We supply electronics teaching kits to schools and clubs, and our customers want a small robot that their pupils can build, steer and program.
Please design a two-wheeled educational robot, sold as a kit.

1. Volume is 400 kits a year. It is a cheap product, bought in class sets, so cost matters at every step.
2. Built, it must fit a storage tray pocket 110 mm wide, 65 mm long and 60 mm high, and weigh no more than 80 g.
3. Its circuit boards must follow the Feather format, so that add-on boards already in schools fit: 50.8 x 22.86 mm, holes on 45.72 x 17.78 mm, 16-way and 12-way headers of 2.54 mm pitch in rows 20.32 mm apart. These boards run on a nominal 3.7 V.
4. It must reach 0.25 m/s on a level floor and turn on the spot.
5. It must drive onto a 1:12 ramp and over the 2 mm edge of a mat.
6. It must drive for half an hour on a charge, and recharge through USB-C.
7. Pupils steer it from a phone. It needs an on-off switch and must show short text.
8. It must withstand, for a moment, 30 N pressed down on its top, 20 N from a USB plug going in, and 45 N pushing a wheel inward along the axle.
9. Pupils finish the kit with a soldering iron, a screwdriver and their hands. Motors, wheels and battery must be replaceable with the same tools.
10. The drive and the wiring should stay in view, since they are part of the lesson.
11. Use is indoors and dry, on tables and floors, by pupils of 14 and over.

The designer's answer:

**What the numbers ask for**

I take x along the axle, y along the direction of travel, and z up from the floor. I budget 77 g, or 0.76 N. With rubber at a friction of about 0.9, each tyre slips at 0.38 N x 0.9 x 17 mm = 5.8 mN m if the wheel is 34 mm across. More torque than that is wasted.

The mat edge is the hardest climb. Lifting a 17 mm radius over 2 mm takes 0.76 N x √(17² − 15²) = 6.1 mN m, or 3 a wheel, and a friction of at least 0.53. The ramp needs only 0.5 mN m a wheel.

**Drive and battery**

Turning on the spot means one motor for each wheel. Two N20 gearmotors lie end to end on the axle line and carry the wheels directly. I choose the 6 V winding with 50:1 gears and 300 rpm. On 3.7 V it turns at 185 rpm, which is 0.33 m/s on a 34 mm tyre. At 100:1 the same motor would give 0.16 m/s and miss the target. Each drive gives 6 mN m steadily and 9 at its peak, so the tyres slip before the motor is at its limit.

Three AAA rechargeable cells would also give about 3.6 V, but at some 12 g each they bring the robot to 110 g. A 105 mAh lithium pouch weighs 3 g. It is a small cell, so 1.5 ohm sense resistors at the motor bridge limit each motor to 0.13 A. Running takes about 0.09 A in all, and both wheels blocked take 0.2 A, which still gives 0.105/0.2 = 0.5 h.

**Keeping the tyres on the floor**

The boards and motors are symmetric about the axle, so the weight sits over it. A single caster would need the centre of mass, which lies more than 17 mm up, at least 0.9 x 17 = 15 mm to one side, or a hard start would tip the robot off it. The boards would then no longer sit over the motors that carry them. I use two 12 mm steel balls, 22 mm before and behind the axle.

Four rigid supports in a diamond would lift the tyres at a ramp's foot, where the leading ball is 22/12 = 1.8 mm up. So each ball hangs level with the tyres and can rise 1.2 mm to its seat. One ball can then stand 2.4 mm high before the tyres lose the weight, enough for the ramp and the mat. The price is a body that rocks about 3 degrees each way.

The rocking sets the size of the balls. With the nose down, the leading cup's rim drops 1.2 x 29.4/22 = 1.6 mm, so it must stand more than 2 + 1.6 = 3.6 mm up when level to pass over the mat's edge. The barbs would hold a 10 mm ball at just 3.6 mm, and the rim lies below them. They hold a 12 mm ball at 4.5 mm, with the rim at 3.9. The two balls weigh 14 g, 6 g more than 10 mm ones.

**A frame in two prints**

At 400 a year an injection mould has too few parts to pay for it, and cut sheet would need separate motor brackets. Filament printing makes slots, posts and snaps in one go. I take PETG, because the motors are gripped permanently and PLA relaxes more under steady strain.

The board posts point up and the ball cups point down, so one piece would need support under one or the other. I split it. The motor cradle prints posts up. The caster plate prints upside down on its flat top. The plate crosses the cradle between two sills with 0.3 mm play a side, and two M2.5 x 8 screws with lock nuts hold it.

Screwed motor brackets would add tiny screws for pupils to lose. Instead each motor slides into a slot of its own section, up to a sill behind its end cap. A tongue of the floor, 6 x 1.4 mm, runs under the gearbox, and its 0.7 mm hook snaps up before the gearbox face.

With 30 N on top, each wheel pushes up with 15 N at x = 45.85. The motor pivots on its tail at 13.3, so the jaws over the can, whose grip is centred at 22.5, must hold 15 x 32.6/9.2 = 53 N. They lean in at 45 degrees onto the can's shoulders and stand 0.05 mm into them, so there is no play.

The same load bends the frame between its posts with 15 N x 23 mm = 345 N mm. The cradle's floor alone, 9 x 1.4 mm net of its bolt holes, would see 345/2.94 = 117 MPa and break. The drive board, screwed across the four posts 20 mm above it, takes the compression and leaves the floor mostly in tension. I estimate 20 MPa in the floor, against the 35 I allow for a moment and 17 for good. The push must not stay on.

**Two boards with the cell between**

The boards are FR4, etched and reflowed. The drive board carries the motor bridge, side lights and the motor sockets. The control board carries the radio module, charger, USB-C socket, switch and a 0.91 inch display. The radio module and the chips of both boards aren't in the model yet, and their places must be laid out before release. Standard 8.5 mm sockets and 2.54 mm header bars leave 11.04 mm between them. The cell and its foam tape take 4.4 mm of that, and the 12 mm wide cell fits between socket strips 17.8 mm apart. The USB socket's axis is 43.3 mm up and the tyres reach 34 mm, so the plug passes above the wheel.

The slide switch is rated at only 0.1 A, so it works the gate of a MOSFET, which also cuts the motors.

The wheels are stock N20 wheels with their tyres on, and the hub presses onto the shaft's flat. Motor leads run from the inner tags over the can to a plug at each end of the drive board. Cell leads loop round the USB end. No lead crosses a moving joint.

**Order of assembly**

The cradle comes out of the box with the caster plate bolted on. The header strips are soldered to both boards first, then the motors slide in until they click. The drive board, with the motors plugged in, is screwed down with four 2.5 x 7 screws. The balls snap in from below. Only then do the wheels go on, since 45 N at axle height also bends the floor and needs the board's bracing. The cell is stuck down, the control board pushed into its sockets, and the cell plugged in.

To change a motor, the pupil unplugs the cell, lifts off the control board, unscrews the drive board, unplugs the motor, presses the tongue down and pulls the motor out. Wheels pull off, and the cell peels off with its tape.

**Check against the brief**

- **Volume and cost:** the processes suit 400 a year; cost is not costed, so parts, printing and packing must be priced before release.
- **Size:** met, at 98.2 x 59 x 52.2 mm over wheels, plate tips and display pins.
- **Mass:** not shown yet. The estimate of 77 g leaves only 3 g, so a complete robot is to be weighed, and any excess must come out of the two prints.
- **Boards:** missed for add-on boards. Outline, holes and headers follow the format, on 3.7 V, but the control board takes the only sockets, so another controller fits in its place, but an add-on board has no sockets to join it. The control board's pin strips must become stacking headers, with sockets on top. The gap over the cell and the display's place have to be worked out, and an add-on may hide the display and top 60 mm.
- **Speed and turning:** 0.33 m/s running free, with little load on the level; to be tested on a part-empty cell. Turning on the spot is met by two independent drives.
- **Ramp:** met by calculation. Torque and ball travel suffice, and with the nose down the leading cup's rim is still 3.9 − 1.6 = 2.3 mm up, while the ramp rises only 7.4/12 = 0.6 mm between the ball's centre and the rim.
- **Mat edge:** torque and clearance suffice by calculation; to be tested, and the least certain. With the nose down the leading rim is 2.3 mm up and clears the edge by 0.3 mm. Once the tyres are up, a tail-down body holds the trailing cup's front rim at 3.9 + 2 − 3.2 x 14.6/22 = 3.8 mm, also above the edge. The balls themselves must still climb it, against their friction in the cups.
- **Half an hour:** met by calculation in normal running, 0.105/0.09 = 1.2 h at full capacity; blocked wheels leave almost no margin. Starts draw 0.31 A, nearly three times the cell's one-hour rate, so its ageing is to be tested. Charging is through USB-C.
- **Phone, switch, text:** the switch and display are provided for; the radio module has still to be placed, and its link is to be tested.
- **30 N on top:** missed on the display, and to be tested elsewhere. The display stands on four pins at one end, so 30 N at mid-glass puts 30 x 18/2.88 = 190 MPa in its 1.2 mm carrier, and the glass cracks well before that. Its free end needs a support on the control board. The jaws are loaded across their layers, and the wheel overhangs the gearbox face by 8.5 mm on a small bush. Pressing one header row alone puts 30 x 10.2/22 = 14 N on a ball, and about 16 MPa on the 3 mm caster plate at its bolt hole.
- **20 N at the USB socket:** each post sees 5 N x 10.2 mm above the jaws, or 2.4 MPa in bending; the solder feet are to be tested.
- **45 N on a wheel:** the sill behind the motor sees 45 x 1/15.7 = 3 MPa at its root, and the braced floor bends less than under the 30 N; the gearbox's thrust faces are to be tested.
- **Assembly and replacement:** met in the tools. The two lock nuts under the frame need a 5 mm spanner, so the kit is packed with the caster plate already bolted on, which adds a little labour. Replacing motors, wheels and cell needs only the listed tools; the fits are to be tested. The motors' grip is 0.05 mm and the balls' barbs are 0.2 mm deep, so the first print from each spool must be tried with a motor and a ball.
- **In view:** met, as there is no cover.
- **Use:** suits dry rooms, with open gears and unsealed balls. A ball pulls out at an estimated 3.5 N, and a hard drop may free it, so this is no toy for small children.

Two limits fall on the software. It must dim the five LEDs to 15%, as the 0.09 A assumes, since at full white they take 0.135 A. And it must brake the motors between pulses, not let them coast, or a reversal can pull the bridge's sense pin below its limit.

**What holds up release**

The model that follows still has the plain pin strips, no support under the display's free end, and no places for the radio module and chips. These hold up its release.

design.py (build123d, millimetres) builds the pieces and their assembly, and ends with product, the parts list, where each made piece names the folder of its shop programs. Its other words: bodies: what moves as one, the first standing still; joins: how the copies of a body hold; joints: a tree, each at 0 in the pose drawn; couples: gears, screws, belts and cables; rolls: how it runs on the floor; cables: drawn only; order: each copy with the way it comes from, and how far; show: about six seconds of the product at work; slack: loose by nature, but captive; along: threaded on before the wire is fixed; in_place: wound, tied or threaded where it sits; yearly: how many are made in a year; spec: the ratings, loads, sizes and flows of such a product; drives: what moves each axis; unit: two parts of one bought reducer or screw. Part 1 of 2:

FILE: design.py
"""Two-wheeled teaching robot: two gearmotors in a printed frame, under two stacked Feather boards."""

from math import acos, cos, degrees, pi, radians, sin, sqrt, tan

from build123d import *


UP = (Align.CENTER, Align.CENTER, Align.MIN)
DOWN = (Align.CENTER, Align.CENTER, Align.MAX)
AHEAD = (Align.CENTER, Align.MIN, Align.MIN)

# Wheels: the stock 34 mm wheel for N20 gearmotors, with its tyre fitted
TYRE_D, TYRE_W, TYRE_CROWN = 34, 6.2, 0.4
RIBS, RIB_D, RIB_H = 70, 1.4, 0.6
RIM_D, RIM_W, RIM_EDGE = 27.4, 6.5, 0.3
RIDGE_H, RIDGE_W, RIDGE_LAND = 0.6, 2, 1  # keeps the tyre on the rim
SPOKES, SPOKE_W = 3, 2.8
WINDOW_D, WINDOW_CORNER, WINDOW_ROOT = 21.6, 2.4, 0.5
NAVE_D, NAVE_OUT, NAVE_SLIT, NAVE_EDGE, NAVE_BLEND = 7.6, 3.2, 1, 0.6, 2
BORE_PLAY, BORE_LEAD = 0.04, 0.3
CRUSH, CRUSH_D, CRUSH_L = 0.05, 0.4, 6  # two crush ribs press the shaft onto the flat; on or off takes about 25 N
DRAFT = 1
WHEEL_TURN = {"left": -50, "right": -24}  # where the flats stand
AXLE_Z = TYRE_D / 2

# N20 gearmotor, measured back from the gearbox's face
MOTOR_X = 37.4
MOTOR_W, MOTOR_H = 12, 10
GEARBOX_L, CAN_L, CAP_L, CAN_WALL = 9.1, 15, 1.2, 0.5
PLATE_T, PLATE_CORNER, MIDDLE_PLATE = 0.8, 0.8, 5
PILLAR_D, PILLAR_AT = 2.2, (4.5, 3.5)
STAKE_D, STAKE_H = 1.5, 0.15
FACE_HOLE_D, FACE_HOLE_PITCH = 1.6, 9
BUSH_D, BUSH_OUT = 4, 1
SHAFT_D, SHAFT_FLAT, SHAFT_L, FLAT_FROM = 3, 2.5, 10, 2
MODULE, BACKLASH, PRESSURE_ANGLE = 0.15, 0.03, 20
STAGES = [(16, 32), (14, 34), (13, 35), (10, 38)]  # pinion and wheel, 49.7 to 1 in all
PIN_D, PIN_ANGLE, PIN_PLAY = 0.8, 146, 0.04
PIN_RADIUS = MODULE * sum(STAGES[0]) / 2
GEAR_T, GEAR_HUB_D, END_PLAY = 0.8, 1.4, 0.05
WHEEL_AT = [7, 3.5, 2.55, 0.85]  # front faces of the four wheels
OUTPUT_GEAR_T = 1.5
ROTOR_SHAFT_D, ROTOR_D, ROTOR_AT, ROTOR_L = 1, 7.8, 12, 6.5
COMMUTATOR_D, BRUSH_AT = 1.6, 21.2
CAP_BOSS_D, CAP_BOSS_H = 5, 1
CAP_KEY_W, CAP_KEY_L = 1.5, 1.2
VENT_W, VENT_L = 1.5, 1
TAG_PITCH, TAG_W, TAG_T, TAG_OUT = 6.6, 1.4, 0.3, 1.8
MOTOR_L = GEARBOX_L + CAN_L
WHEEL_OUT = FLAT_FROM + NAVE_OUT + RIM_W / 2

# Feather boards
BOARD_L, BOARD_W, BOARD_T, BOARD_CORNER = 50.8, 22.86, 1.6, 2.54
HOLE_X, HOLE_Y = 22.86, 8.89
CORNERS = [(sx * HOLE_X, sy * HOLE_Y) for sx in (-1, 1) for sy in (-1, 1)]
CONTROL_HOLE_D, DRIVE_HOLE_D, PIN_HOLE_D = 2.54, 2.7, 1
PITCH, ROW_Y, ROW_END = 2.54, 10.16, 19.05
LONG_WAYS, SHORT_WAYS = 16, 12
LONG_ROW = (ROW_END - (LONG_WAYS - 1) * PITCH / 2, ROW_Y)
SHORT_ROW = (ROW_END - (SHORT_WAYS - 1) * PITCH / 2, -ROW_Y)
SPARE_WAYS, SPARE_ROW = 4, (-15.24, -6.8)

# Header strips, 2.54 pitch
HEADER_PIN, HEADER_BAR, HEADER_OUT, HEADER_TAIL = 0.64, 2.54, 6, 3
SOCKET_W, SOCKET_H, SOCKET_SLOT, SOCKET_DEEP = 2.5, 8.5, 0.9, 6.5
CONTACT_GAP, TAIL_W, TAIL_T = 0.6, 0.6, 0.25
SOLDER_D, SOLDER_H = 1.6, 1.1

# Motor cradle
CRADLE_W, WALL_H = 14.8, 9.6
FLOOR_T = 1.4
WALL_FROM, WALL_EDGE, LIP_FROM, LIP_GAP = 8.5, 0.6, 10.5, 11
SLOT_PLAY, SLOT_LEAD = 0.1, 0.9  # play a side, and the lead-in's length
BEAD_GRIP, BEAD_D, BEAD_L, BEAD_ANGLE = 0.05, 1, 2.5, 22  # the walls spring, and a bead under each lip presses the motor's tail to the floor
JAW_FROM, JAW_GAP = 20.4, 7.8  # at the posts the lips rise to the motor's top, and take the wheel's load
JAW_GRIP, JAW_ANGLE = 0.05, 45  # they press on the can's shoulders, too steeply to wedge
STOP_H = 3.4  # the motor's end cap stops here
LATCH_W, LATCH_CORNER, LATCH_PLAY = 6, 1.5, 0.2  # a tongue of the floor runs under the gearbox
HOOK_W, HOOK_H, HOOK_L, HOOK_LAND = 2.4, 0.7, 1.7, 0.4  # and snaps up before its face
POST_D, POST_H = 6, 21.6
PILOT_D, PILOT_DEEP = 2.1, 7
BOLT_Y, BOLT_HOLE_D = 4, 2.9
CRADLE_Z = AXLE_Z - MOTOR_H / 2 - FLOOR_T

# Caster plate
CASTER_T, WAIST_W, PLATE_PLAY, BED_CHAMFER = 3, 13.4, 0.3, 0.3
TONGUE_W, TONGUE_TIP = 25.4, 29.5
BALL_D, BALL_Y, BALL_PLAY = 12, 22, 0.2
SEAT_SLOPE, SEAT_D = 25, 6.4
BALL_LIFT = 1.2  # from the floor up to its seat, so that the tyres keep the weight at a mat's edge or the foot of a ramp
CUP_D, CUP_EDGE = 14.8, 0.4
CUP_Z = 3.9  # the rim clears a 2 mm mat edge even with the nose down
CUP_SLIT_W, CUP_SLIT_ARCH = 2.4, 2.5
CUP_SLIT_H = 7.6
FINGER_EDGE = 0.6  # the fingers are nearly flat inside, and thin to this at the slits
BARB, BARB_W, BARB_LAND = 0.2, 3, 0.3
CASTER_Z = CRADLE_Z + FLOOR_T

# The stack
DRIVE_Z = CRADLE_Z + POST_H
DRIVE_TOP = DRIVE_Z + BOARD_T
CONTROL_Z = DRIVE_TOP + SOCKET_H + HEADER_BAR
CONTROL_TOP = CONTROL_Z + BOARD_T

# Screws, M2.5
SCREW_D, NUT_AF, NUT_H = 2.5, 5, 2
COLLAR_D, COLLAR_H = 4.7, 0.75  # the nuts lock by a nylon insert
BOLT_L, BOLT_HEAD_D, BOLT_HEAD_H = 8, 5, 2.1
BOARD_SCREW_L, BOARD_SCREW_HEAD_D, BOARD_SCREW_HEAD_H = 7, 4.8, 2

# 0.91 inch display module, measured from its row of pins
DISPLAY_AT, DISPLAY_WAYS = (-16.5, 3.2), 4
CARRIER_L, CARRIER_W, CARRIER_T, CARRIER_BACK = 38, 12, 1.2, 1.7
GLASS_FROM, GLASS_L, GLASS_W, GLASS_T = 3.1, 30, 11.5, 0.9
LID_L, LID_T = 26.2, 0.7
FLEX_W, FLEX_Y, FLEX_T, FLEX_NOTCH = 7, -1.8, 0.15, 1.2
CARRIER_TOP = HEADER_BAR + CARRIER_T

# Slide switch, reset button and LEDs
SWITCH_AT = (-14.25, -6.8)
SWITCH_L, SWITCH_W, SWITCH_H, COVER_T = 9, 3.6, 3.3, 0.25
CLAW_L, CLAW_H = 1, 1.2
LEVER, LEVER_H, SWITCH_TRAVEL = 1.5, 2, 2
LEG_PITCH, LEG_W, LEG_REACH = 2.5, 0.6, 3.8
BUTTON_AT = (-5.7, -7)
BUTTON_L, BUTTON_W, BUTTON_H = 3.9, 2.9, 1.5
PLUNGER_D, PLUNGER_OUT, BUTTON_TRAVEL = 1.7, 0.6, 0.2
PIXEL_AT, PIXEL, PIXEL_H = (-22, -0.3), 3.5, 1.3
LAMP_X, LAMP_Y, LAMP_ANGLE = 22.5, 2.4, 45
LAMP_L, LAMP_W, LAMP_H = 4, 1.6, 2
LAMPS = [(-LAMP_X, -LAMP_Y, -LAMP_ANGLE), (-LAMP_X, LAMP_Y, 180 + LAMP_ANGLE), (LAMP_X, LAMP_Y, 180 - LAMP_ANGLE), (LAMP_X, -LAMP_Y, LAMP_ANGLE)]

# USB-C receptacle, measured from its mouth
USB_X = -26.6
USB_W, USB_H, USB_L = 8.94, 3.16, 7.35
USB_MOUTH_W, USB_MOUTH_H, USB_DEEP = 8.34, 2.56, 6.2
USB_PEG_AT, USB_PEG_PITCH, USB_PEG_HOLE_D = 6.28, 5.78, 0.65

# JST PH socket and plug, measured from the socket's mouth
PH_PITCH, PH_PIN = 2, 0.5
PH_W, PH_L, PH_H, PH_AXIS, PH_DEEP = 7.9, 6, 5.5, 2.9, 4.95
PLUG_W, PLUG_H, PLUG_OUT, PLUG_KEY = 5.8, 4.2, 1.9, 1
PH_TAB_AT, PH_TAB_L, PH_TAB_H, PH_TAB_T = 1.5, 2.4, 3, 0.2
PH_INSET = 0.8
BATTERY_SOCKET_AT = (-14.35, PH_INSET - BOARD_W / 2)
MOTOR_SOCKET_X = BOARD_L / 2 - PH_INSET

# Pouch cell 401230
CELL_T, CELL_W, CELL_L, CELL_BOARD = 4, 12, 32, 4
CELL_X = 19.5
PAD_W, PAD_L, PAD_T = 10, 24, 0.4  # foam tape holds it to the drive board, and peels off when the cell is changed
CELL_Z = DRIVE_TOP + PAD_T
CELL_LEADS = {"red": 1.5, "black": 4}
LEAD_D = 1.2


def polar(radius, angle):
    return radius * cos(radians(angle)), radius * sin(radians(angle))


def row(ways, centre=(0, 0)):
    """The places of a header's pins along x."""
    return [(centre[0] + (n - (ways - 1) / 2) * PITCH, centre[1]) for n in range(ways)]


HEADER_HOLES = row(LONG_WAYS, LONG_ROW) + row(SHORT_WAYS, SHORT_ROW)
DISPLAY_HOLES = [(DISPLAY_AT[0], DISPLAY_AT[1] + along) for along, _ in row(DISPLAY_WAYS)]
GEAR_PIN = polar(PIN_RADIUS, PIN_ANGLE)


def can_section(inset=0.0):
    """The N20 can: a circle with two flats."""
    with BuildSketch() as section:
        Circle(MOTOR_W / 2 - inset)
        Rectangle(MOTOR_W, MOTOR_H - 2 * inset, mode=Mode.INTERSECT)
    return section.sketch


def d_section(play=0.0):
    """The N20 output shaft, with its flat toward +y."""
    with BuildSketch() as section:
        Circle((SHAFT_D + play) / 2)
        with Locations((0, SHAFT_FLAT - SHAFT_D / 2)):
            Rectangle(SHAFT_D, SHAFT_D, align=(Align.CENTER, Align.MIN), mode=Mode.SUBTRACT)
    return section.sketch


def gear_section(teeth, tooth_at):
    """A spur gear with one tooth at that angle."""
    pitch, angle = MODULE * teeth / 2, radians(PRESSURE_ANGLE)
    base = pitch * cos(angle)
    flank = []  # two chords of the involute
    for radius in (pitch - 1.25 * MODULE, pitch, pitch + MODULE):
        roll = acos(min(base / radius, 1))
        half = (pi * MODULE - BACKLASH) / 4 / pitch + tan(angle) - angle - tan(roll) + roll
        flank.append((radius, degrees(half)))
    tooth = [(radius, -half) for radius, half in flank] + flank[::-1]
    with BuildSketch() as section:
        Polygon(*[polar(radius, tooth_at + 360 * n / teeth + half) for n in range(teeth) for radius, half in tooth], align=None)
    return section.sketch


def window_section():
    """The hub's three windows; one is centred on -y."""
    with BuildSketch() as section:
        Circle(WINDOW_D / 2)
        Circle(NAVE_D / 2, mode=Mode.SUBTRACT)
        with PolarLocations(WINDOW_D / 2, SPOKES, start_angle=90):
            Rectangle(WINDOW_D, SPOKE_W, mode=Mode.SUBTRACT)
        fillet([v for v in section.vertices() if Vector(v).length > WINDOW_D / 2 - 0.1], WINDOW_CORNER)
        fillet([v for v in section.vertices() if Vector(v).length < NAVE_D / 2 + 0.1], WINDOW_ROOT)
    return section.sketch


# Frame

def make_motor_cradle():
    """Printed on its underside. Each slot has the section of an N20 can, open at the top, and grips it at both ends."""
    axis_z, slot_end = FLOOR_T + MOTOR_H / 2, BOARD_L / 2
    sill_from, stop_at = WAIST_W / 2 + PLATE_PLAY, MOTOR_X - MOTOR_L
    slot_r, bead_at = MOTOR_W / 2 + SLOT_PLAY, (MOTOR_W + BEAD_D) / 2 - BEAD_GRIP
    jaw_top, hook_at = FLOOR_T + MOTOR_H, MOTOR_X + LATCH_PLAY
    with BuildPart() as cradle:
        with BuildSketch():
            Rectangle(slot_end, CRADLE_W, align=(Align.MIN, Align.CENTER))
        extrude(amount=FLOOR_T)
        with Locations((sill_from, 0)):  # the sill locates the caster plate
            Box(WALL_FROM - sill_from, CRADLE_W, FLOOR_T + CASTER_T, align=(Align.MIN, Align.CENTER, Align.MIN))
        with Locations((WALL_FROM, 0)):
            Box(slot_end - WALL_FROM, CRADLE_W, WALL_H, align=(Align.MIN, Align.CENTER, Align.MIN))
        with Locations((HOLE_X, -HOLE_Y), (HOLE_X, HOLE_Y)):
            Cylinder(POST_D / 2, POST_H, align=UP)
        with BuildSketch(Plane.YZ.offset(LIP_FROM)):
            with Locations((0, axis_z)):
                Circle(slot_r)
                Rectangle(LIP_GAP, WALL_H - axis_z, align=(Align.CENTER, Align.MIN))
            Rectangle(MOTOR_W, FLOOR_T, align=(Align.CENTER, Align.MIN), mode=Mode.SUBTRACT)
        extrude(amount=slot_end, mode=Mode.SUBTRACT)
        with BuildSketch(Plane.YZ.offset(JAW_FROM)):  # jaws
            with Locations((0, jaw_top)):
                Rectangle(CRADLE_W, jaw_top - axis_z, align=(Align.CENTER, Align.MAX))
            with Locations((0, axis_z + (MOTOR_W / 2 - JAW_GRIP) / sin(radians(JAW_ANGLE)))):
                Triangle(a=2 * MOTOR_W, B=90 - JAW_ANGLE, C=90 - JAW_ANGLE, align=(Align.CENTER, Align.MAX), mode=Mode.SUBTRACT)
            Rectangle(JAW_GAP, 2 * jaw_top, mode=Mode.SUBTRACT)
        extrude(amount=slot_end - JAW_FROM)
        with BuildSketch(Plane.YZ.offset(slot_end - SLOT_LEAD)):  # lead-in
            with Locations((0, axis_z)):
                Circle(MOTOR_W / 2 - 2 * JAW_GRIP)
        extrude(amount=2 * SLOT_LEAD, taper=-30, mode=Mode.SUBTRACT)
        with BuildSketch():  # the floor runs through the lead-in, and on as the latch
            Rectangle(slot_end, CRADLE_W, align=(Align.MIN, Align.CENTER))
            RectangleRounded(hook_at + HOOK_L, LATCH_W, LATCH_CORNER, align=(Align.MIN, Align.CENTER))
        extrude(amount=FLOOR_T)
        with BuildSketch(Plane.XZ):
            with Locations((hook_at, FLOOR_T)):
                Polygon((0, 0), (HOOK_L, 0), (HOOK_LAND, HOOK_H), (0, HOOK_H), align=None)
        extrude(amount=HOOK_W / 2, both=True)
        with Locations((WALL_FROM, 0, FLOOR_T)):  # room for the motor's leads
            Box(LIP_FROM - WALL_FROM, MOTOR_W, WALL_H, align=(Align.MIN, Align.CENTER, Align.MIN), mode=Mode.SUBTRACT)
        fillet(cradle.edges().filter_by(Axis.Z).filter_by(lambda edge: edge.center().X == WALL_FROM and edge.center().Z > WALL_H / 2), WALL_EDGE)
        with Locations((stop_at, 0)):
            Box(stop_at - LIP_FROM, MOTOR_W, STOP_H, align=(Align.MAX, Align.CENTER, Align.MIN))
        with Locations(Plane((stop_at, 0, axis_z), x_dir=(0, 1, 0), z_dir=(1, 0, 0))):  # beads, tapered toward the slot's mouth
            with Locations(polar(bead_at, BEAD_ANGLE), polar(bead_at, 180 - BEAD_ANGLE)):
                Cylinder(BEAD_D / 2, BEAD_L, align=UP)
                with Locations((0, 0, BEAD_L)):
                    Cone(BEAD_D / 2, BEAD_D / 8, BEAD_L, align=UP)
        with Locations((HOLE_X, -HOLE_Y, POST_H), (HOLE_X, HOLE_Y, POST_H)):
            CounterSinkHole(PILOT_D / 2, SCREW_D / 2 + 0.1, PILOT_DEEP, 90)
        mirror(about=Plane.YZ)
        with Locations((0, -BOLT_Y), (0, BOLT_Y)):
            Hole(BOLT_HOLE_D / 2)
    return cradle.part


def make_caster_plate():
    """Printed on its flat top, which is z = CASTER_T."""
    shoulder = CRADLE_W / 2 + PLATE_PLAY
    mouth, slope = CUP_Z - CASTER_Z, tan(radians(SEAT_SLOPE))
    room_r, throat_r = BALL_D / 2 + BALL_PLAY, BALL_D / 2 - BARB
    apex = BALL_LIFT + BALL_D / 2 * (1 + sqrt(1 + slope**2)) - CASTER_Z
    seat_rim = apex - slope * SEAT_D / 2
    catch = BALL_D / 2 - sqrt((BALL_D / 2) ** 2 - throat_r**2) - CUP_Z  # above the rim: the ball hangs level with the tyres
    edge = (sqrt(CUP_D**2 - CUP_SLIT_W**2) / 2 - FINGER_EDGE, CUP_SLIT_W / 2)
    with BuildPart() as plate:
        with BuildSketch():
            with Locations((0, shoulder)):
                Ellipse(TONGUE_W / 2, TONGUE_TIP - shoulder)
                Rectangle(2 * TONGUE_W, 2 * TONGUE_TIP, align=(Align.CENTER, Align.MAX), mode=Mode.SUBTRACT)
            Rectangle(WAIST_W, shoulder, align=(Align.CENTER, Align.MIN))
        extrude(amount=CASTER_T)
        with Locations((0, BALL_Y)):
            Cylinder(CUP_D / 2, -mouth, align=DOWN)
        chamfer(plate.faces().sort_by(Axis.Z)[0].edges(), 2 * CUP_EDGE, CUP_EDGE)
        with BuildSketch(mode=Mode.PRIVATE) as room:  # the ball's room, from one finger's quarter
            with BuildLine():
                ThreePointArc(edge, polar(room_r, 45), edge[::-1])
                Polyline(edge[::-1], (0, edge[0]), (0, 0), (edge[0], 0), edge)
            make_face()
            mirror(about=Plane.XZ)
            mirror(about=Plane.YZ)
        extrude(room.sketch.moved(Pos(0, BALL_Y, seat_rim)), amount=mouth - seat_rim, dir=(0, 0, 1), mode=Mode.SUBTRACT)
        with BuildSketch(Plane.XZ.offset(-BALL_Y)):  # a hollow cone for the ball to roll against
            Polygon((0, apex), (0, 0), (SEAT_D / 2, 0), (SEAT_D / 2, seat_rim), align=None)
        revolve(axis=Axis((0, BALL_Y, 0), (0, 0, 1)), mode=Mode.SUBTRACT)
        for finger in range(4):  # barbs, with their lead-in
            with BuildSketch(Plane((0, BALL_Y, mouth), x_dir=(*polar(1, 45 + 90 * finger), 0), z_dir=(*polar(1, 90 * finger - 45), 0))):
                Polygon((room_r + BARB, 0), (room_r + BARB, catch + 2 * (room_r + BARB - throat_r)), (throat_r, catch), (throat_r, catch - BARB_LAND), (BALL_D / 2, 0), align=None)
            extrude(amount=BARB_W / 2, both=True)
        for across in (Plane.XZ.offset(-BALL_Y), Plane.YZ.shift_origin((0, BALL_Y, 0))):
            with BuildSketch(across):  # slits, arched to spare the fingers' roots
                with Locations((0, mouth + CUP_SLIT_H - CUP_SLIT_ARCH)):
                    Ellipse(CUP_SLIT_W / 2, CUP_SLIT_ARCH)
                    Rectangle(CUP_SLIT_W, CUP_SLIT_H, align=(Align.CENTER, Align.MAX))
            extrude(amount=CUP_D, both=True, mode=Mode.SUBTRACT)
        with Locations((0, BOLT_Y, CASTER_T)):
            Hole(BOLT_HOLE_D / 2)
        mirror(about=Plane.XZ)
        chamfer(plate.faces().sort_by(Axis.Z)[-1].edges(), BED_CHAMFER)
    return plate.part


def make_caster_ball():
    with BuildPart() as ball:
        Sphere(BALL_D / 2)
    return ball.part


# The wheel, bought with its tyre on

def make_wheel_hub():
    """Its mid-plane is z = 0. The bore takes the N20 shaft, 3 across and 2.5 over the flat."""
    half, lean = RIM_W / 2, tan(radians(DRAFT))
    edge_r, nave_r = RIM_D / 2 - half * lean, NAVE_D / 2 - half * lean - RIM_EDGE - 0.1
    with BuildPart() as hub:
        with BuildSketch(Plane.XZ):
            Polygon((0, 0), (RIM_D / 2 + RIDGE_H, 0), (RIM_D / 2 + RIDGE_H - RIDGE_LAND * lean, RIDGE_LAND / 2), (RIM_D / 2, RIDGE_W / 2), (edge_r, half), (0, half), align=None)
        revolve()
        extrude(window_section(), amount=half, taper=-DRAFT, mode=Mode.SUBTRACT)
        fillet(hub.faces().sort_by(Axis.Z)[-1].edges(), RIM_EDGE)
        mirror(about=Plane.XY)
        with BuildPart():  # the nave stands out toward the gearbox, and blends into the spokes
            with BuildSketch(Plane.XZ) as profile:
                Polygon((0, -half - NAVE_OUT), (nave_r, -half - NAVE_OUT), (nave_r, -half), (WINDOW_D / 2, -half), (WINDOW_D / 2, 0), (0, 0), align=None)
                end, root = profile.vertices().group_by(Axis.X)[1].sort_by(Axis.Y)
                fillet(end, NAVE_EDGE)
                fillet(root, NAVE_BLEND)
            revolve()
            extrude(hub.faces().sort_by(Axis.Z)[0], amount=NAVE_OUT, mode=Mode.INTERSECT)
        extrude(d_section(BORE_PLAY), amount=half + NAVE_OUT, both=True, mode=Mode.SUBTRACT)
        chamfer(hub.faces().sort_by(Axis.Z)[0].inner_wires()[0].edges(), BORE_LEAD)
        with PolarLocations((SHAFT_D + CRUSH_D) / 2 - CRUSH, 2, start_angle=210, angular_range=240):  # in line with two spokes
            with Locations((0, 0, SHAFT_L - WHEEL_OUT - CRUSH_L)):
                Cylinder(CRUSH_D / 2, CRUSH_L, align=UP)
                Cone(CRUSH_D / 8, CRUSH_D / 2, 1, align=DOWN)
        with BuildSketch():  # the slit opens into one window
            Rectangle(NAVE_SLIT, NAVE_D / 2 + 1, align=(Align.CENTER, Align.MAX))
        extrude(amount=half + NAVE_OUT, both=True, taper=-DRAFT / 2, mode=Mode.SUBTRACT)
    return hub.part


def make_tyre():
    """As it sits, stretched over the rim."""
    half, bore_r, crest_r = TYRE_W / 2, RIM_D / 2, TYRE_D / 2
    with BuildPart() as tyre:
        with BuildSketch():
            Circle(crest_r - RIB_H)
            with PolarLocations(crest_r + 0.05 - RIB_D / 2, RIBS, start_angle=-90):
                Circle(RIB_D / 2)
        extrude(amount=half, both=True)
        with BuildSketch(Plane.XZ):  # crown, bore and the groove for the rim's ridge
            with BuildLine():
                ThreePointArc((crest_r - TYRE_CROWN, -half), (crest_r, 0), (crest_r - TYRE_CROWN, half))
                Polyline((crest_r - TYRE_CROWN, half), (bore_r, half), (bore_r, RIDGE_W / 2), (bore_r + RIDGE_H, RIDGE_LAND / 2),
                         (bore_r + RIDGE_H, -RIDGE_LAND / 2), (bore_r, -RIDGE_W / 2), (bore_r, -half), (crest_r - TYRE_CROWN, -half))
            make_face()
        revolve(mode=Mode.INTERSECT)
    return tyre.part


# Boards, bare

def feather_outline(hole_d, pin_holes):
    with BuildSketch() as outline:
        RectangleRounded(BOARD_L, BOARD_W, BOARD_CORNER)
        with Locations(*CORNERS):
            Circle(hole_d / 2, mode=Mode.SUBTRACT)
        with Locations(*HEADER_HOLES, *pin_holes):
            Circle(PIN_HOLE_D / 2, mode=Mode.SUBTRACT)
    return outline.sketch


def make_drive_board():
    with BuildPart() as board:
        extrude(feather_outline(DRIVE_HOLE_D, row(SPARE_WAYS, SPARE_ROW)), amount=BOARD_T)
    return board.part


def make_control_board():
    with BuildPart() as board:
        extrude(feather_outline(CONTROL_HOLE_D, DISPLAY_HOLES), amount=BOARD_T)
        with Locations((USB_X + USB_PEG_AT, 0)), GridLocations(0, USB_PEG_PITCH, 1, 2):
            Hole(USB_PEG_HOLE_D / 2)
    return board.part


# The gearmotor, bought as one unit: its face is z = 0 and its shaft points to +z

def make_gearbox_frame():
    pillars = [PILLAR_AT, (-PILLAR_AT[0], -PILLAR_AT[1])]
    with BuildPart() as frame:
        with BuildSketch(Plane.XY, Plane.XY.offset(-MIDDLE_PLATE), Plane.XY.offset(PLATE_T - GEARBOX_L)):
            RectangleRounded(MOTOR_W, MOTOR_H, PLATE_CORNER)
        extrude(amount=-PLATE_T)
        with Locations((-1.4, 0.4, -MIDDLE_PLATE)):  # the first gear's pinion passes this notch
            Box(MOTOR_W / 2, MOTOR_H / 2, PLATE_T, align=(Align.MAX, Align.MIN, Align.MAX), mode=Mode.SUBTRACT)
        with Locations(*pillars):
            Cylinder(PILLAR_D / 2, GEARBOX_L, align=DOWN)
            Cylinder(STAKE_D / 2, STAKE_H, align=UP)  # their staked ends
        with Locations(GEAR_PIN):  # carries the first and the third gear
            Cylinder(PIN_D / 2, GEARBOX_L, align=DOWN)
        with Locations((0, 0), polar(PIN_RADIUS, PIN_ANGLE + 180)):  # for the output shaft's tail, and for the pin of other ratios
            Hole((PIN_D + PIN_PLAY) / 2)
        with Locations((0, 0, 0), (0, 0, PLATE_T - GEARBOX_L)):
            Cylinder(BUSH_D / 2, PLATE_T, align=DOWN, mode=Mode.SUBTRACT)
        with GridLocations(FACE_HOLE_PITCH, 0, 2, 1):
            Hole(FACE_HOLE_D / 2, PLATE_T)
    return frame.part


def make_output_bush():
    with BuildPart() as bush:
        with Locations((0, 0, -PLATE_T)):
            Cylinder(BUSH_D / 2, PLATE_T + BUSH_OUT, align=UP)
        Hole((SHAFT_D + PIN_PLAY) / 2)
    return bush.part


def make_output_shaft():
    with BuildPart() as shaft:
        with Locations((0, 0, -WHEEL_AT[3])):
            Cylinder(SHAFT_D / 2, WHEEL_AT[3] + FLAT_FROM, align=UP)
        extrude(d_section(), amount=SHAFT_L)
        chamfer(shaft.faces().sort_by(Axis.Z)[-1].edges(), 0.2)
        extrude(gear_section(STAGES[3][1], PIN_ANGLE).moved(Pos(Z=-WHEEL_AT[3])), amount=-OUTPUT_GEAR_T)
        Cylinder(PIN_D / 2, MIDDLE_PLATE + PLATE_T, align=DOWN)  # the tail carries the second gear
    return shaft.part


def compound_gear(stage, tooth_at, gap_at, front, back):
    """The wheel of one stage, with the next stage's pinion in front of it and a hub behind."""
    pinion, wheel = STAGES[stage + 1][0], STAGES[stage][1]
    with BuildPart() as gear:
        extrude(gear_section(wheel, tooth_at).moved(Pos(Z=-WHEEL_AT[stage])), amount=-GEAR_T)
        extrude(gear_section(pinion, gap_at + 180 / pinion).moved(Pos(Z=-WHEEL_AT[stage])), amount=WHEEL_AT[stage] - front)
        with Locations((0, 0, -WHEEL_AT[stage])):
            Cylinder(GEAR_HUB_D / 2, back - END_PLAY - WHEEL_AT[stage], align=DOWN)
        Hole((PIN_D + PIN_PLAY) / 2, GEARBOX_L)
    return gear.part


def make_first_gear():
    return compound_gear(0, PIN_ANGLE + 180, PIN_ANGLE + 180, WHEEL_AT[1] - 2 * END_PLAY, GEARBOX_L - PLATE_T)


def make_second_gear():
    return compound_gear(1, PIN_ANGLE, PIN_ANGLE, WHEEL_AT[3] + OUTPUT_GEAR_T + END_PLAY, MIDDLE_PLATE)


def make_third_gear():
    return compound_gear(2, PIN_ANGLE + 180, PIN_ANGLE + 180, PLATE_T + END_PLAY, WHEEL_AT[1] - 2 * END_PLAY)


def make_motor_can():
    with BuildPart() as can:
        extrude(can_section().moved(Pos(Z=-GEARBOX_L)), amount=CAP_L - CAN_L)
        fillet(can.faces().sort_by(Axis.Z)[-1].edges(), CAN_WALL)
        extrude(can_section(CAN_WALL).moved(Pos(Z=-GEARBOX_L - CAN_WALL)), amount=-CAN_L, mode=Mode.SUBTRACT)
        with Locations((0, 0, -GEARBOX_L)):  # the front bearing centres the motor in the rear plate
            Cylinder(BUSH_D / 2, 0.6, align=UP)
        Hole((ROTOR_SHAFT_D + PIN_PLAY) / 2, MOTOR_L)
        with BuildSketch(Plane.XZ.offset(MOTOR_H / 2), Plane.XZ.offset(-MOTOR_H / 2)):  # dents that locate the magnets
            with Locations((0, -GEARBOX_L - 6)), GridLocations(4, 0, 2, 1):
                SlotOverall(5, 0.8, rotation=90)
        extrude(amount=0.2, both=True, mode=Mode.SUBTRACT)
        with Locations((0, 0, -GEARBOX_L - 2 * CAN_WALL)):  # a vent in each round side
            Box(MOTOR_W + 1, VENT_W, VENT_L, align=DOWN, mode=Mode.SUBTRACT)
        with Locations((0, 0, CAP_L - MOTOR_L)):  # notches for the cap's keys
            Box(CAP_KEY_W, MOTOR_H, CAP_KEY_L, align=UP, mode=Mode.SUBTRACT)
    return can.part


def make_motor_magnets():
    with BuildPart() as magnets:
        with BuildSketch(Plane.XY.offset(1 - ROTOR_AT)):
            Circle(MOTOR_W / 2 - CAN_WALL)
            Circle(ROTOR_D / 2 + 0.2, mode=Mode.SUBTRACT)
            Rectangle(MOTOR_W, 7, mode=Mode.INTERSECT)
        extrude(amount=-ROTOR_L - 2)
    return magnets.part


def make_rotor():
    with BuildPart() as rotor:
        with BuildSketch(Plane.XY.offset(-ROTOR_AT)):  # three pole shoes on their teeth
            Circle(ROTOR_D / 2)
            Circle(ROTOR_D / 2 - 0.6, mode=Mode.SUBTRACT)
            with PolarLocations(ROTOR_D / 2, 3, start_angle=60):
                Rectangle(2, 1.2, mode=Mode.SUBTRACT)
            with PolarLocations(0, 3):
                Rectangle(ROTOR_D / 2 - 0.3, 1.2, align=(Align.MIN, Align.CENTER))
        extrude(amount=-ROTOR_L)
        with Locations((0, 0, -WHEEL_AT[0])):
            Cylinder(ROTOR_SHAFT_D / 2, MOTOR_L + CAP_BOSS_H - 0.2 - WHEEL_AT[0], align=DOWN)
        with Locations((0, 0, 1 - BRUSH_AT)):
            Cylinder(COMMUTATOR_D / 2, MOTOR_L - CAP_L - END_PLAY + 1 - BRUSH_AT, align=DOWN)
        with Locations((0, 0, -GEARBOX_L - CAN_WALL - END_PLAY)):  # thrust collar
            Cylinder(COMMUTATOR_D / 2, 1, align=DOWN)
        pinion = STAGES[0][0]
        extrude(gear_section(pinion, PIN_ANGLE + 180 / pinion).moved(Pos(Z=0.2 - WHEEL_AT[0])), amount=-GEAR_T - 0.4)
    return rotor.part


def make_rotor_coils():
    with BuildPart() as coils:
        for n in range(3):
            with BuildSketch(Plane((*polar(1.2, 120 * n), -ROTOR_AT - ROTOR_L / 2), x_dir=(0, 0, 1), z_dir=(*polar(1, 120 * n), 0))):
                RectangleRounded(ROTOR_L + 2.2, 3.4, 1.2)
                Rectangle(ROTOR_L, 1.2, mode=Mode.SUBTRACT)
            extrude(amount=1.6)
    return coils.part


def make_brush_cap():
    with BuildPart() as cap:
        extrude(can_section().moved(Pos(Z=-MOTOR_L)), amount=CAP_L)
        with Locations((0, 0, CAP_L - MOTOR_L)), GridLocations(0, MOTOR_H - CAN_WALL, 1, 2):
            Box(CAP_KEY_W, CAN_WALL, CAP_KEY_L, align=UP)
        with Locations((0, 0, -MOTOR_L)):
            Cylinder(CAP_BOSS_D / 2, CAP_BOSS_H, align=DOWN)
            with GridLocations(TAG_PITCH, 0, 2, 1):
                Box(TAG_T, TAG_W, CAP_L, align=UP, mode=Mode.SUBTRACT)
        chamfer(cap.faces().sort_by(Axis.Z)[0].edges(), 0.3)
        Hole((ROTOR_SHAFT_D + PIN_PLAY) / 2, 2 * MOTOR_L)
    return cap.part


def make_motor_brushes():
    """Two solder tags, each with a leaf that lies on the commutator."""
    with BuildPart() as brushes:
        with Locations((0, 0, -BRUSH_AT)), PolarLocations(TAG_PITCH / 2, 2):
            Box(TAG_T, TAG_W, MOTOR_L + TAG_OUT - BRUSH_AT, align=DOWN)
            with Locations((TAG_T / 2, TAG_W / 2)):
                Box(TAG_T, 0.25, 0.8, align=(Align.MAX, Align.MIN, Align.MAX))
            with Locations((0, COMMUTATOR_D / 2)):
                Box(TAG_PITCH / 2 + 0.6, 0.15, 0.8, align=(Align.MAX, Align.MIN, Align.MAX))
        with BuildSketch(Plane.YZ):
            with Locations((0, 0.7 - MOTOR_L - TAG_OUT)):
                Circle(0.35)
        extrude(amount=TAG_PITCH, both=True, mode=Mode.SUBTRACT)
    return brushes.part


# Header strips, bought: they stand on z = 0 and run along x

def header_bar(ways):
    with BuildPart() as bar:
        with BuildSketch():
            Rectangle(ways * PITCH, PITCH)
            with GridLocations(PITCH, PITCH, ways + 1, 2):
                Rectangle(0.5, 0.5, rotation=45, mode=Mode.SUBTRACT)
            with Locations(*row(ways)):
                Rectangle(HEADER_PIN, HEADER_PIN, mode=Mode.SUBTRACT)
        extrude(amount=HEADER_BAR)
    return bar.part


def header_pins(ways, out=HEADER_OUT):
    with BuildPart() as pins:
        with BuildSketch(Plane.XY.offset(-HEADER_TAIL)):
            with Locations(*row(ways)):
                Rectangle(HEADER_PIN, HEADER_PIN)
        extrude(amount=HEADER_TAIL + HEADER_BAR + out)
        ends = pins.edges().group_by(Axis.Z)
        chamfer(ends[0] + ends[-1], 0.18)
    return pins.part


def socket_strip(ways):
    with BuildPart() as strip:
        Box(ways * PITCH, SOCKET_W, SOCKET_H, align=UP)
        with Locations(*row(ways)):
            Box(TAIL_W, TAIL_T, SOCKET_H, align=UP, mode=Mode.SUBTRACT)
            with Locations((0, 0, SOCKET_H)):
                Box(SOCKET_SLOT, SOCKET_SLOT, SOCKET_DEEP, align=DOWN, mode=Mode.SUBTRACT)
        chamfer([edge for mouth in strip.faces().sort_by(Axis.Z)[-1].inner_wires() for edge in mouth.edges()], 0.3)
    return strip.part


def socket_contacts(ways):
    """Sprung box contacts that close on the 0.64 square pins."""
    with BuildPart() as contacts:
        with Locations(*[(x, y, SOCKET_H - SOCKET_DEEP) for x, y in row(ways)]):
            Box(TAIL_W, TAIL_T, HEADER_TAIL + SOCKET_H - SOCKET_DEEP, align=DOWN)
            Box(SOCKET_SLOT, SOCKET_SLOT, SOCKET_DEEP - 1, align=UP)
            with Locations((0, 0, 0.3)):
                Box(CONTACT_GAP, CONTACT_GAP, SOCKET_DEEP, align=UP, mode=Mode.SUBTRACT)
    return contacts.part


def make_solder_joint():
    with BuildPart() as joint:
        with BuildSketch(Plane.XZ):
            Polygon((0, 0), (SOLDER_D / 2, 0), (SOLDER_D / 2 - 0.05, 0.3), (HEADER_PIN * 0.75, SOLDER_H), (0, SOLDER_H), align=None)
        revolve()
        Box(HEADER_PIN, HEADER_PIN, SOLDER_H, align=UP, mode=Mode.SUBTRACT)
    return joint.part


def make_long_header_bar():
    return header_bar(LONG_WAYS)


def make_long_header_pins():
    return header_pins(LONG_WAYS)


def make_short_header_bar():
    return header_bar(SHORT_WAYS)


def make_short_header_pins():
    return header_pins(SHORT_WAYS)


def make_long_socket_strip():
    return socket_strip(LONG_WAYS)


def make_long_socket_contacts():
    return socket_contacts(LONG_WAYS)


def make_short_socket_strip():
    return socket_strip(SHORT_WAYS)


def make_short_socket_contacts():
    return socket_contacts(SHORT_WAYS)


# The display module, bought: its pins run along y, and its bar stands on z = 0

def make_display_bar():
    return header_bar(DISPLAY_WAYS)


def make_display_pins():
    with BuildPart() as pins:
        add(header_pins(DISPLAY_WAYS, CARRIER_T + 2))
        with Locations(*[(x, y, CARRIER_TOP) for x, y in row(DISPLAY_WAYS)]):  # as soldered by its maker
            Cone(SOLDER_D / 2, HEADER_PIN / 2, SOLDER_H, align=UP)
    return pins.part


def make_display_carrier():
    with BuildPart() as carrier:
        with BuildSketch(Plane.XY.offset(HEADER_BAR)):
            with Locations((-CARRIER_BACK, 0)):
                RectangleRounded(CARRIER_L, CARRIER_W, 0.4, align=(Align.MIN, Align.CENTER))
            with Locations((CARRIER_L - CARRIER_BACK, FLEX_Y)):
                Rectangle(2 * FLEX_NOTCH, FLEX_W + 0.4, mode=Mode.SUBTRACT)
            with GridLocations(0, PITCH, 1, DISPLAY_WAYS):
                Circle(PIN_HOLE_D / 2, mode=Mode.SUBTRACT)
        extrude(amount=CARRIER_T)
    return carrier.part


def make_display_glass():
    with BuildPart() as glass:
        with Locations((GLASS_FROM, 0, CARRIER_TOP)):
            Box(GLASS_L, GLASS_W, GLASS_T, align=(Align.MIN, Align.CENTER, Align.MIN))
            Box(LID_L, GLASS_W, GLASS_T + LID_T - 0.15, align=(Align.MIN, Align.CENTER, Align.MIN))
            with Locations((0.6, 0)):  # polariser
                Box(LID_L - 0.9, GLASS_W - 1.4, GLASS_T + LID_T, align=(Align.MIN, Align.CENTER, Align.MIN))
    return glass.part


def make_display_tape():
    """Covers the driver chip on the glass's ledge."""
    with BuildPart() as tape:
        with Locations((GLASS_FROM + LID_L + 0.2, 0, CARRIER_TOP + GLASS_T)):
            Box(GLASS_L - LID_L - 0.2, GLASS_W - 0.6, LID_T - 0.1, align=(Align.MIN, Align.CENTER, Align.MIN))
    return tape.part


def make_display_flex():
    """Folds round the carrier's end to its underside."""
    start, top, bottom = GLASS_FROM + GLASS_L, CARRIER_TOP + GLASS_T + 2 * FLEX_T, HEADER_BAR - FLEX_T
    reach, height = CARRIER_L - CARRIER_BACK + 0.1 - start, top - bottom
    with BuildPart() as flex:
        with BuildSketch(Plane.XZ.offset(-FLEX_Y)):
            with Locations((start, (top + bottom) / 2)):
                SlotOverall(2 * reach, height)
                SlotOverall(2 * (reach - FLEX_T), height - 2 * FLEX_T, mode=Mode.SUBTRACT)
                Rectangle(2 * reach, 2 * height, align=(Align.MAX, Align.CENTER), mode=Mode.SUBTRACT)
        extrude(amount=FLEX_W / 2, both=True)
    return flex.part


# Switches, LEDs and connectors, bought: they stand on z = 0

def make_switch_base():
    with BuildPart() as base:
        Box(SWITCH_L - 2 * COVER_T, SWITCH_W, SWITCH_H - COVER_T, align=UP)
        with Locations((0, 0, SWITCH_H)):
            Box(LEVER + SWITCH_TRAVEL + 2, LEVER + 0.8, 1.5, align=DOWN, mode=Mode.SUBTRACT)
    return base.part


def make_switch_cover():
    with BuildPart() as cover:
        with Locations((0, 0, SWITCH_H)):
            Box(SWITCH_L - 2 * COVER_T, SWITCH_W, COVER_T, align=DOWN)
            Box(SWITCH_L, SWITCH_W - 1.2, SWITCH_H - 0.6, align=DOWN)
            with GridLocations(SWITCH_L - 2 * CLAW_L, 0, 2, 1):  # claws grip the base's sides
                Box(CLAW_L, SWITCH_W + 2 * COVER_T, CLAW_H, align=DOWN)
            Box(LEVER + SWITCH_TRAVEL, LEVER + 0.1, SWITCH_H, align=DOWN, mode=Mode.SUBTRACT)
        Box(SWITCH_L - 2 * COVER_T, SWITCH_W, SWITCH_H - COVER_T, align=UP, mode=Mode.SUBTRACT)
    return cover.part


def make_switch_legs():
    side, lift, thick = SWITCH_W / 2, 0.8, 0.2
    with BuildPart() as legs:
        with BuildSketch(*[Plane.YZ.offset(n * LEG_PITCH) for n in (-1, 0, 1)]):
            Polygon((side, lift), (side + 0.4, lift), (side + 0.9, 0), (LEG_REACH, 0), (LEG_REACH, thick), (side + 1, thick), (side + 0.5, lift + thick), (side, lift + thick), align=None)
        extrude(amount=LEG_W / 2, both=True)
        mirror(about=Plane.XZ)
    return legs.part


def make_switch_lever():
    with BuildPart() as lever:
        with Locations((0, 0, SWITCH_H - 1.45)):
            Box(LEVER + 1.8, LEVER + 0.7, 1.15, align=UP)
            Box(LEVER, LEVER, 1.45 + LEVER_H, align=UP)
        chamfer(lever.faces().sort_by(Axis.Z)[-1].edges(), 0.15)
    return lever.part


def make_button_base():
    with BuildPart() as base:
        Box(BUTTON_L, BUTTON_W, BUTTON_H - COVER_T, align=UP)
        with Locations((0, 0, BUTTON_H - 0.6 - BUTTON_TRAVEL)):
            Cylinder(PLUNGER_D / 2 + 0.3, BUTTON_H, align=UP, mode=Mode.SUBTRACT)
    return base.part


def make_button_cover():
    with BuildPart() as cover:
        with Locations((0, 0, BUTTON_H)):
            Box(BUTTON_L, BUTTON_W, COVER_T, align=DOWN)
        Box(BUTTON_L + 2 * COVER_T, 1.6, BUTTON_H, align=UP)  # its ends come down as the terminals
        Box(BUTTON_L, BUTTON_W, BUTTON_H - COVER_T, align=UP, mode=Mode.SUBTRACT)
        Hole(PLUNGER_D / 2 + 0.04)
    return cover.part


def make_button_plunger():
    with BuildPart() as plunger:
        with Locations((0, 0, BUTTON_H - 0.6)):
            Cylinder(PLUNGER_D / 2 + 0.25, 0.6 - COVER_T, align=UP)
            Cylinder(PLUNGER_D / 2, 0.6 + PLUNGER_OUT, align=UP)
        fillet(plunger.faces().sort_by(Axis.Z)[-1].edges(), 0.2)
    return plunger.part


def make_status_led():
    with BuildPart() as led:
        Box(PIXEL, PIXEL, PIXEL_H, align=UP)
        with Locations((0, 0, PIXEL_H)):
            Hole(1.4, 0.15)
        with GridLocations(PIXEL, PIXEL / 2, 2, 2):
            Box(0.8, 0.8, 0.2, align=UP)
    return led.part


def make_side_led():
    """Shines toward -y."""
    with BuildPart() as led:
        Box(LAMP_L, LAMP_W, LAMP_H, align=UP)
        with BuildSketch(Plane.XZ.offset(LAMP_W / 2)):
            with Locations((0, LAMP_H / 2)):
                RectangleRounded(LAMP_L - 0.8, LAMP_H - 0.6, 0.4)
        extrude(amount=-0.15, mode=Mode.SUBTRACT)
    return led.part


def make_usb_shell():
    """USB Type-C: the mouth is 8.34 x 2.56, at y = 0, and faces -y."""
    with BuildPart() as shell:
        with BuildSketch(Plane.XZ):
            with Locations((0, USB_H / 2)):
                SlotOverall(USB_W, USB_H)
        extrude(amount=-USB_L)
        with Locations((0, 2), (0, 5.8)):  # solder feet
            Box(USB_W + 2.4, 1.5, 0.3, align=AHEAD)
        with BuildSketch(Plane.XZ):
            with Locations((0, USB_H / 2)):
                SlotOverall(USB_MOUTH_W, USB_MOUTH_H)
        extrude(amount=-USB_L, mode=Mode.SUBTRACT)
        with Locations((0, USB_PEG_AT)), GridLocations(USB_PEG_PITCH, 0, 2, 1):
            Cylinder(0.25, 0.8, align=DOWN)
    return shell.part


def make_usb_tongue():
    with BuildPart() as tongue:
        with BuildSketch(Plane.XZ.offset(-USB_DEEP)):
            with Locations((0, USB_H / 2)):
                SlotOverall(USB_MOUTH_W, USB_MOUTH_H)
        extrude(amount=USB_DEEP - USB_L)
        with Locations((0, USB_DEEP, USB_H / 2)):
            Box(6.69, 4.45, 0.7, align=(Align.CENTER, Align.MAX, Align.CENTER))
    return tongue.part


def make_ph_socket():
    """JST PH, side entry: the mouth is at y = 0 and faces -y."""
    with BuildPart() as socket:
        Box(PH_W, PH_L, PH_H, align=AHEAD)
        with GridLocations(PH_W - 0.8, 0, 2, 1):
            Box(0.8, PH_L + 1.6, PH_AXIS + 0.5, align=AHEAD)
        with Locations((0, 0, PH_AXIS - PLUG_H / 2)):
            Box(PLUG_W, PH_DEEP, PLUG_H, align=AHEAD, mode=Mode.SUBTRACT)
            Box(PLUG_KEY + 0.2, PH_DEEP - 1, PH_H, align=AHEAD, mode=Mode.SUBTRACT)
        with Locations((0, 0, PH_AXIS - PH_PIN / 2)), GridLocations(PH_PITCH, 0, 2, 1):
            Box(PH_PIN, PH_L, PH_PIN, align=AHEAD, mode=Mode.SUBTRACT)
    return socket.part


def make_ph_pins():
    top, tip = PH_AXIS + PH_PIN / 2, 1.5
    with BuildPart() as pins:
        with BuildSketch(Plane.YZ.offset(-PH_PITCH / 2), Plane.YZ.offset(PH_PITCH / 2)):
            Polygon((tip, top), (tip, top - PH_PIN), (PH_L, top - PH_PIN), (PH_L, 0), (PH_L + 2.6, 0), (PH_L + 2.6, PH_PIN), (PH_L + PH_PIN, PH_PIN), (PH_L + PH_PIN, top), align=None)
        extrude(amount=PH_PIN / 2, both=True)
        with Locations((0, PH_TAB_AT)), GridLocations(PH_W + PH_TAB_T, 0, 2, 1):  # solder tabs on the socket's sides
            Box(PH_TAB_T, PH_TAB_L, PH_TAB_H, align=UP)
    return pins.part


def make_ph_plug():
    with BuildPart() as plug:
        with Locations((0, -PLUG_OUT, PH_AXIS - PLUG_H / 2)):
            Box(PLUG_W + 0.04, PLUG_OUT + PH_DEEP, PLUG_H, align=AHEAD)
            Box(PLUG_KEY, PLUG_OUT + PH_DEEP - 1.2, PLUG_H + 0.5, align=AHEAD)
            with Locations((0, 0, 1)):  # finger grip
                Box(PLUG_W + 0.8, 0.8, PLUG_H - 1, align=AHEAD)
        chamfer(plug.faces().sort_by(Axis.Y)[-1].edges(), 0.3)
        with Locations((0, -PLUG_OUT, PH_AXIS - 0.9)), GridLocations(PH_PITCH, 0, 2, 1):
            Box(1.4, PLUG_OUT + PH_DEEP, 1.8, align=AHEAD, mode=Mode.SUBTRACT)
    return plug.part


def make_ph_contacts():
    with BuildPart() as contacts:
        with BuildSketch(Plane.XZ.offset(PLUG_OUT - 0.6)):
            with Locations((0, PH_AXIS)), GridLocations(PH_PITCH, 0, 2, 1):
                Rectangle(1.4, 1.8)
                Rectangle(PH_PIN - 0.04, PH_PIN + 0.2, mode=Mode.SUBTRACT)
        extrude(amount=1.2 - PLUG_OUT - PH_DEEP)
    return contacts.part


# The cell, bought: it lies on z = 0, and its leads leave at +y

def make_cell():
    with BuildPart() as cell:
        Box(CELL_W, CELL_L - CELL_BOARD, CELL_T, align=AHEAD)
        fillet(cell.edges().filter_by(Axis.Y), 1.2)
        chamfer(cell.faces().sort_by(Axis.Y)[0].edges(), 0.4)
    return cell.part


def make_cell_protection():
    with BuildPart() as tape:
        with Locations((0, CELL_L - CELL_BOARD, 0.4)):
            Box(CELL_W - 1.5, CELL_BOARD, CELL_T - 0.8, align=AHEAD)
        fillet(tape.edges().filter_by(Axis.X), 0.5)
    return tape.part


def make_cell_pad():
    with BuildPart() as pad:
        with Locations((0, (CELL_L - CELL_BOARD) / 2)):
            Box(PAD_W, PAD_L, PAD_T, align=DOWN)
    return pad.part


# Screws, bought

def pan_screw(length, head_d, head_h, point, tip_d):
    with BuildPart() as screw:
        with BuildSketch(Plane.XZ):
            with BuildLine():
                Polyline((0, head_h), (0, -length), (tip_d / 2, -length), (SCREW_D / 2, point - length), (SCREW_D / 2, 0), (head_d / 2, 0), (head_d / 2, 0.45 * head_h))
                EllipticalCenterArc((0, 0.45 * head_h), head_d / 2, 0.55 * head_h, start_angle=0, arc_size=90)
            make_face()
        revolve()
        with BuildSketch(Plane.XZ, Plane.YZ):  # cross recess
            Polygon((-1.5, head_h), (-0.4, 0.5), (0.4, 0.5), (1.5, head_h), (0, head_h + 1), align=None)
        extrude(amount=0.3, both=True, mode=Mode.SUBTRACT)
    return screw.part


def make_frame_screw():
    return pan_screw(BOLT_L, BOLT_HEAD_D, BOLT_HEAD_H, 0.3, 1.9)

def make_board_screw():
    return pan_screw(BOARD_SCREW_L, BOARD_SCREW_HEAD_D, BOARD_SCREW_HEAD_H, 2, 0.5)


def make_nut():
    with BuildPart() as nut:
        with BuildSketch():
            RegularPolygon(NUT_AF / 2, 6, major_radius=False)
        extrude(amount=NUT_H)
        Cylinder(COLLAR_D / 2, NUT_H + COLLAR_H, align=UP)
        fillet(nut.faces().sort_by(Axis.Z)[-1].edges(), COLLAR_H / 2)
        Hole(SCREW_D / 2)
    return nut.part


# Places

SIDES = {"left": -1, "right": 1}
MOTORS = {side: Plane((way * MOTOR_X, 0, AXLE_Z), x_dir=(0, -1, 0), z_dir=(way, 0, 0)).location for side, way in SIDES.items()}
TRAIN = ["rotor", "first gear", "second gear", "third gear", "wheel"]
TRAIN_AT = [(0, 0), GEAR_PIN, (0, 0), GEAR_PIN, (0, 0)]
UNDER = Rot(0, 180, 0)
PH_PLACES = [
    Pos(-MOTOR_SOCKET_X, 0, DRIVE_Z) * Rot(0, 0, -90) * UNDER,
    Pos(MOTOR_SOCKET_X, 0, DRIVE_Z) * Rot(0, 0, 90) * UNDER,
    Pos(*BATTERY_SOCKET_AT, CONTROL_Z) * UNDER,
]


def in_train(member):
    """Where that member of the gear train stands in each gearmotor, turned to mesh with the wheel as drawn."""
    n, ratio = TRAIN.index(member), 1
    for pinion, wheel in STAGES[n:]:
        ratio *= -wheel / pinion
    return [MOTORS[side] * Pos(*TRAIN_AT[n]) * Rot(0, 0, WHEEL_TURN[side] * ratio) for side in SIDES]


def copies(piece, places):
    return [place * piece for place in places]


if __name__ == "__main__":
    motors = list(MOTORS.values())
    display = Pos(*DISPLAY_AT, CONTROL_TOP)
    switch, button = Pos(*SWITCH_AT, CONTROL_TOP), Pos(*BUTTON_AT, CONTROL_TOP)
    usb = Pos(USB_X, 0, CONTROL_Z) * Rot(0, 0, -90) * UNDER
    cell = Pos(CELL_X, 0, CELL_Z) * Rot(0, 0, 90)
    assembly = Compound(children=[
        Pos(0, 0, CRADLE_Z) * make_motor_cradle(),  # Motor cradle-1
        Pos(0, 0, CASTER_Z) * make_caster_plate(),  # Caster plate-1
        *copies(make_frame_screw(), [Pos(0, y, CASTER_Z + CASTER_T) for y in (-BOLT_Y, BOLT_Y)]),  # Frame screw
        *copies(make_nut(), [Pos(0, y, CRADLE_Z) * UNDER for y in (-BOLT_Y, BOLT_Y)]),  # Nut
        *copies(make_caster_ball(), [Pos(0, y, BALL_D / 2) for y in (-BALL_Y, BALL_Y)]),  # Caster ball
        *copies(make_gearbox_frame(), motors),  # Gearbox frame
        *copies(make_output_bush(), motors),  # Output bush
        *copies(make_motor_can(), motors),  # Motor can
        *copies(make_motor_magnets(), motors),  # Motor magnets
        *copies(make_brush_cap(), motors),  # Brush cap
        *copies(make_motor_brushes(), motors),  # Motor brushes
        *copies(make_rotor(), in_train("rotor")),  # Rotor
        *copies(make_rotor_coils(), in_train("rotor")),  # Rotor coils
        *copies(make_first_gear(), in_train("first gear")),  # First gear
        *copies(make_second_gear(), in_train("second gear")),  # Second gear
        *copies(make_third_gear(), in_train("third gear")),  # Third gear
        *copies(make_output_shaft(), in_train("wheel")),  # Output shaft
        *copies(make_wheel_hub(), [place * Pos(0, 0, WHEEL_OUT) for place in in_train("wheel")]),  # Wheel hub
        *copies(make_tyre(), [place * Pos(0, 0, WHEEL_OUT) for place in motors]),  # Tyre
        Pos(0, 0, DRIVE_Z) * make_drive_board(),  # Drive board-1
        *copies(make_board_screw(), [Pos(x, y, DRIVE_TOP) for x, y in CORNERS]),  # Board screw
        Pos(*LONG_ROW, DRIVE_TOP) * make_long_socket_strip(),  # Long socket strip-1
        Pos(*LONG_ROW, DRIVE_TOP) * make_long_socket_contacts(),  # Long socket contacts-1
        Pos(*SHORT_ROW, DRIVE_TOP) * make_short_socket_strip(),  # Short socket strip-1
        Pos(*SHORT_ROW, DRIVE_TOP) * make_short_socket_contacts(),  # Short socket contacts-1
        *copies(make_side_led(), [Pos(x, y, DRIVE_TOP) * Rot(0, 0, angle) for x, y, angle in LAMPS]),  # Side LED
        *copies(make_ph_socket(), PH_PLACES),  # PH socket
        *copies(make_ph_pins(), PH_PLACES),  # PH pins
        *copies(make_ph_plug(), PH_PLACES),  # PH plug
        *copies(make_ph_contacts(), PH_PLACES),  # PH contacts
        cell * make_cell_pad(),  # Cell pad-1
        cell * make_cell(),  # Cell-1
        cell * make_cell_protection(),  # Cell protection-1
        Pos(0, 0, CONTROL_Z) * make_control_board(),  # Control board-1
        Pos(*LONG_ROW, CONTROL_Z) * UNDER * make_long_header_bar(),  # Long header bar-1
        Pos(*LONG_ROW, CONTROL_Z) * UNDER * make_long_header_pins(),  # Long header pins-1
        Pos(*SHORT_ROW, CONTROL_Z) * UNDER * make_short_header_bar(),  # Short header bar-1
        Pos(*SHORT_ROW, CONTROL_Z) * UNDER * make_short_header_pins(),  # Short header pins-1
        *copies(make_solder_joint(), [Pos(x, y, CONTROL_TOP) for x, y in HEADER_HOLES]),  # Solder joint
        usb * make_usb_shell(),  # USB shell-1
        usb * make_usb_tongue(),  # USB tongue-1
        switch * make_switch_base(),  # Switch base-1
        switch * make_switch_cover(),  # Switch cover-1
        switch * make_switch_legs(),  # Switch legs-1
        switch * Pos(-SWITCH_TRAVEL / 2, 0, 0) * make_switch_lever(),  # Switch lever-1
        button * make_button_base(),  # Button base-1
        button * make_button_cover(),  # Button cover-1
        button * make_button_plunger(),  # Button plunger-1
        Pos(*PIXEL_AT, CONTROL_TOP) * make_status_led(),  # Status LED-1
        display * Rot(0, 0, 90) * make_display_bar(),  # Display bar-1
        display * Rot(0, 0, 90) * make_display_pins(),  # Display pins-1
        display * make_display_carrier(),  # Display carrier-1
        display * make_display_glass(),  # Display glass-1
        display * make_display_tape(),  # Display tape-1
        display * make_display_flex(),  # Display flex-1
    ])


# The product

GEARMOTOR = "micro metal gear motor N20 with 50:1 spur gearbox, 6 V, 300 rpm, 0.4 A at stall"
UNITS = {  # what is bought: each part with its material, finish and grams
    GEARMOTOR: {
        "Gearbox frame": ("brass", "brass", 2.2), "Output bush": ("sintered bronze", "bronze", 0.1), "Motor can": ("steel", "zinc steel", 2.2),
        "Motor magnets": ("ferrite", "dark grey", 1), "Brush cap": ("PA6", "black plastic", 0.2), "Motor brushes": ("phosphor bronze", "tin", 0.05),
        "Rotor": ("steel", "steel", 1.4), "Rotor coils": ("copper", "copper", 1.05), "First gear": ("steel", "steel", 0.2),
        "Second gear": ("steel", "steel", 0.15), "Third gear": ("steel", "steel", 0.15), "Output shaft": ("steel", "steel", 1)},
    "wheel 34 x 6.5 for N20 gear motors, 3 mm D bore, with rubber tyre": {"Wheel hub": ("ABS", "white plastic", 2.4), "Tyre": ("rubber NR", "black rubber", 2)},
    "pin header, female 1x16, 2.54 mm pitch, 8.5 mm high": {
        "Long socket strip": ("PBT-GF30", "black plastic", 0.9), "Long socket contacts": ("phosphor bronze", "tin", 0.2)},
    "pin header, female 1x12, 2.54 mm pitch, 8.5 mm high": {
        "Short socket strip": ("PBT-GF30", "black plastic", 0.68), "Short socket contacts": ("phosphor bronze", "tin", 0.15)},
    "pin header 1x16, 2.54 mm pitch, straight": {"Long header bar": ("PBT-GF30", "black plastic", 0.32), "Long header pins": ("brass", "tin", 0.64)},
    "pin header 1x12, 2.54 mm pitch, straight": {"Short header bar": ("PBT-GF30", "black plastic", 0.24), "Short header pins": ("brass", "tin", 0.48)},
    "solder Sn99.3Cu0.7, cored wire": {"Solder joint": ("tin", "tin", 0.007)},
    "OLED display module 0.91 inch, 128 x 32, I2C, 3.3 V": {
        "Display bar": ("PBT-GF30", "black plastic", 0.08), "Display pins": ("brass", "tin", 0.15), "Display carrier": ("FR4", "#14629c plastic", 1.05),
        "Display glass": ("glass", "#1c2228 plastic", 1.2), "Display tape": ("PET", "black plastic", 0.03), "Display flex": ("polyimide", "#3a2412 plastic", 0.02)},
    "slide switch DPDT MSS22D18, surface mount, 9 x 3.6, 2 mm travel, 30 V 0.1 A": {
        "Switch base": ("PA6", "black plastic", 0.12), "Switch cover": ("steel", "nickel", 0.07), "Switch legs": ("brass", "tin", 0.012), "Switch lever": ("PA6", "black plastic", 0.02)},
    "tactile switch 3.9 x 2.9, surface mount, 1.6 N": {
        "Button base": ("PA6", "black plastic", 0.02), "Button cover": ("steel", "nickel", 0.03), "Button plunger": ("PA6", "dark grey plastic", 0.01)},
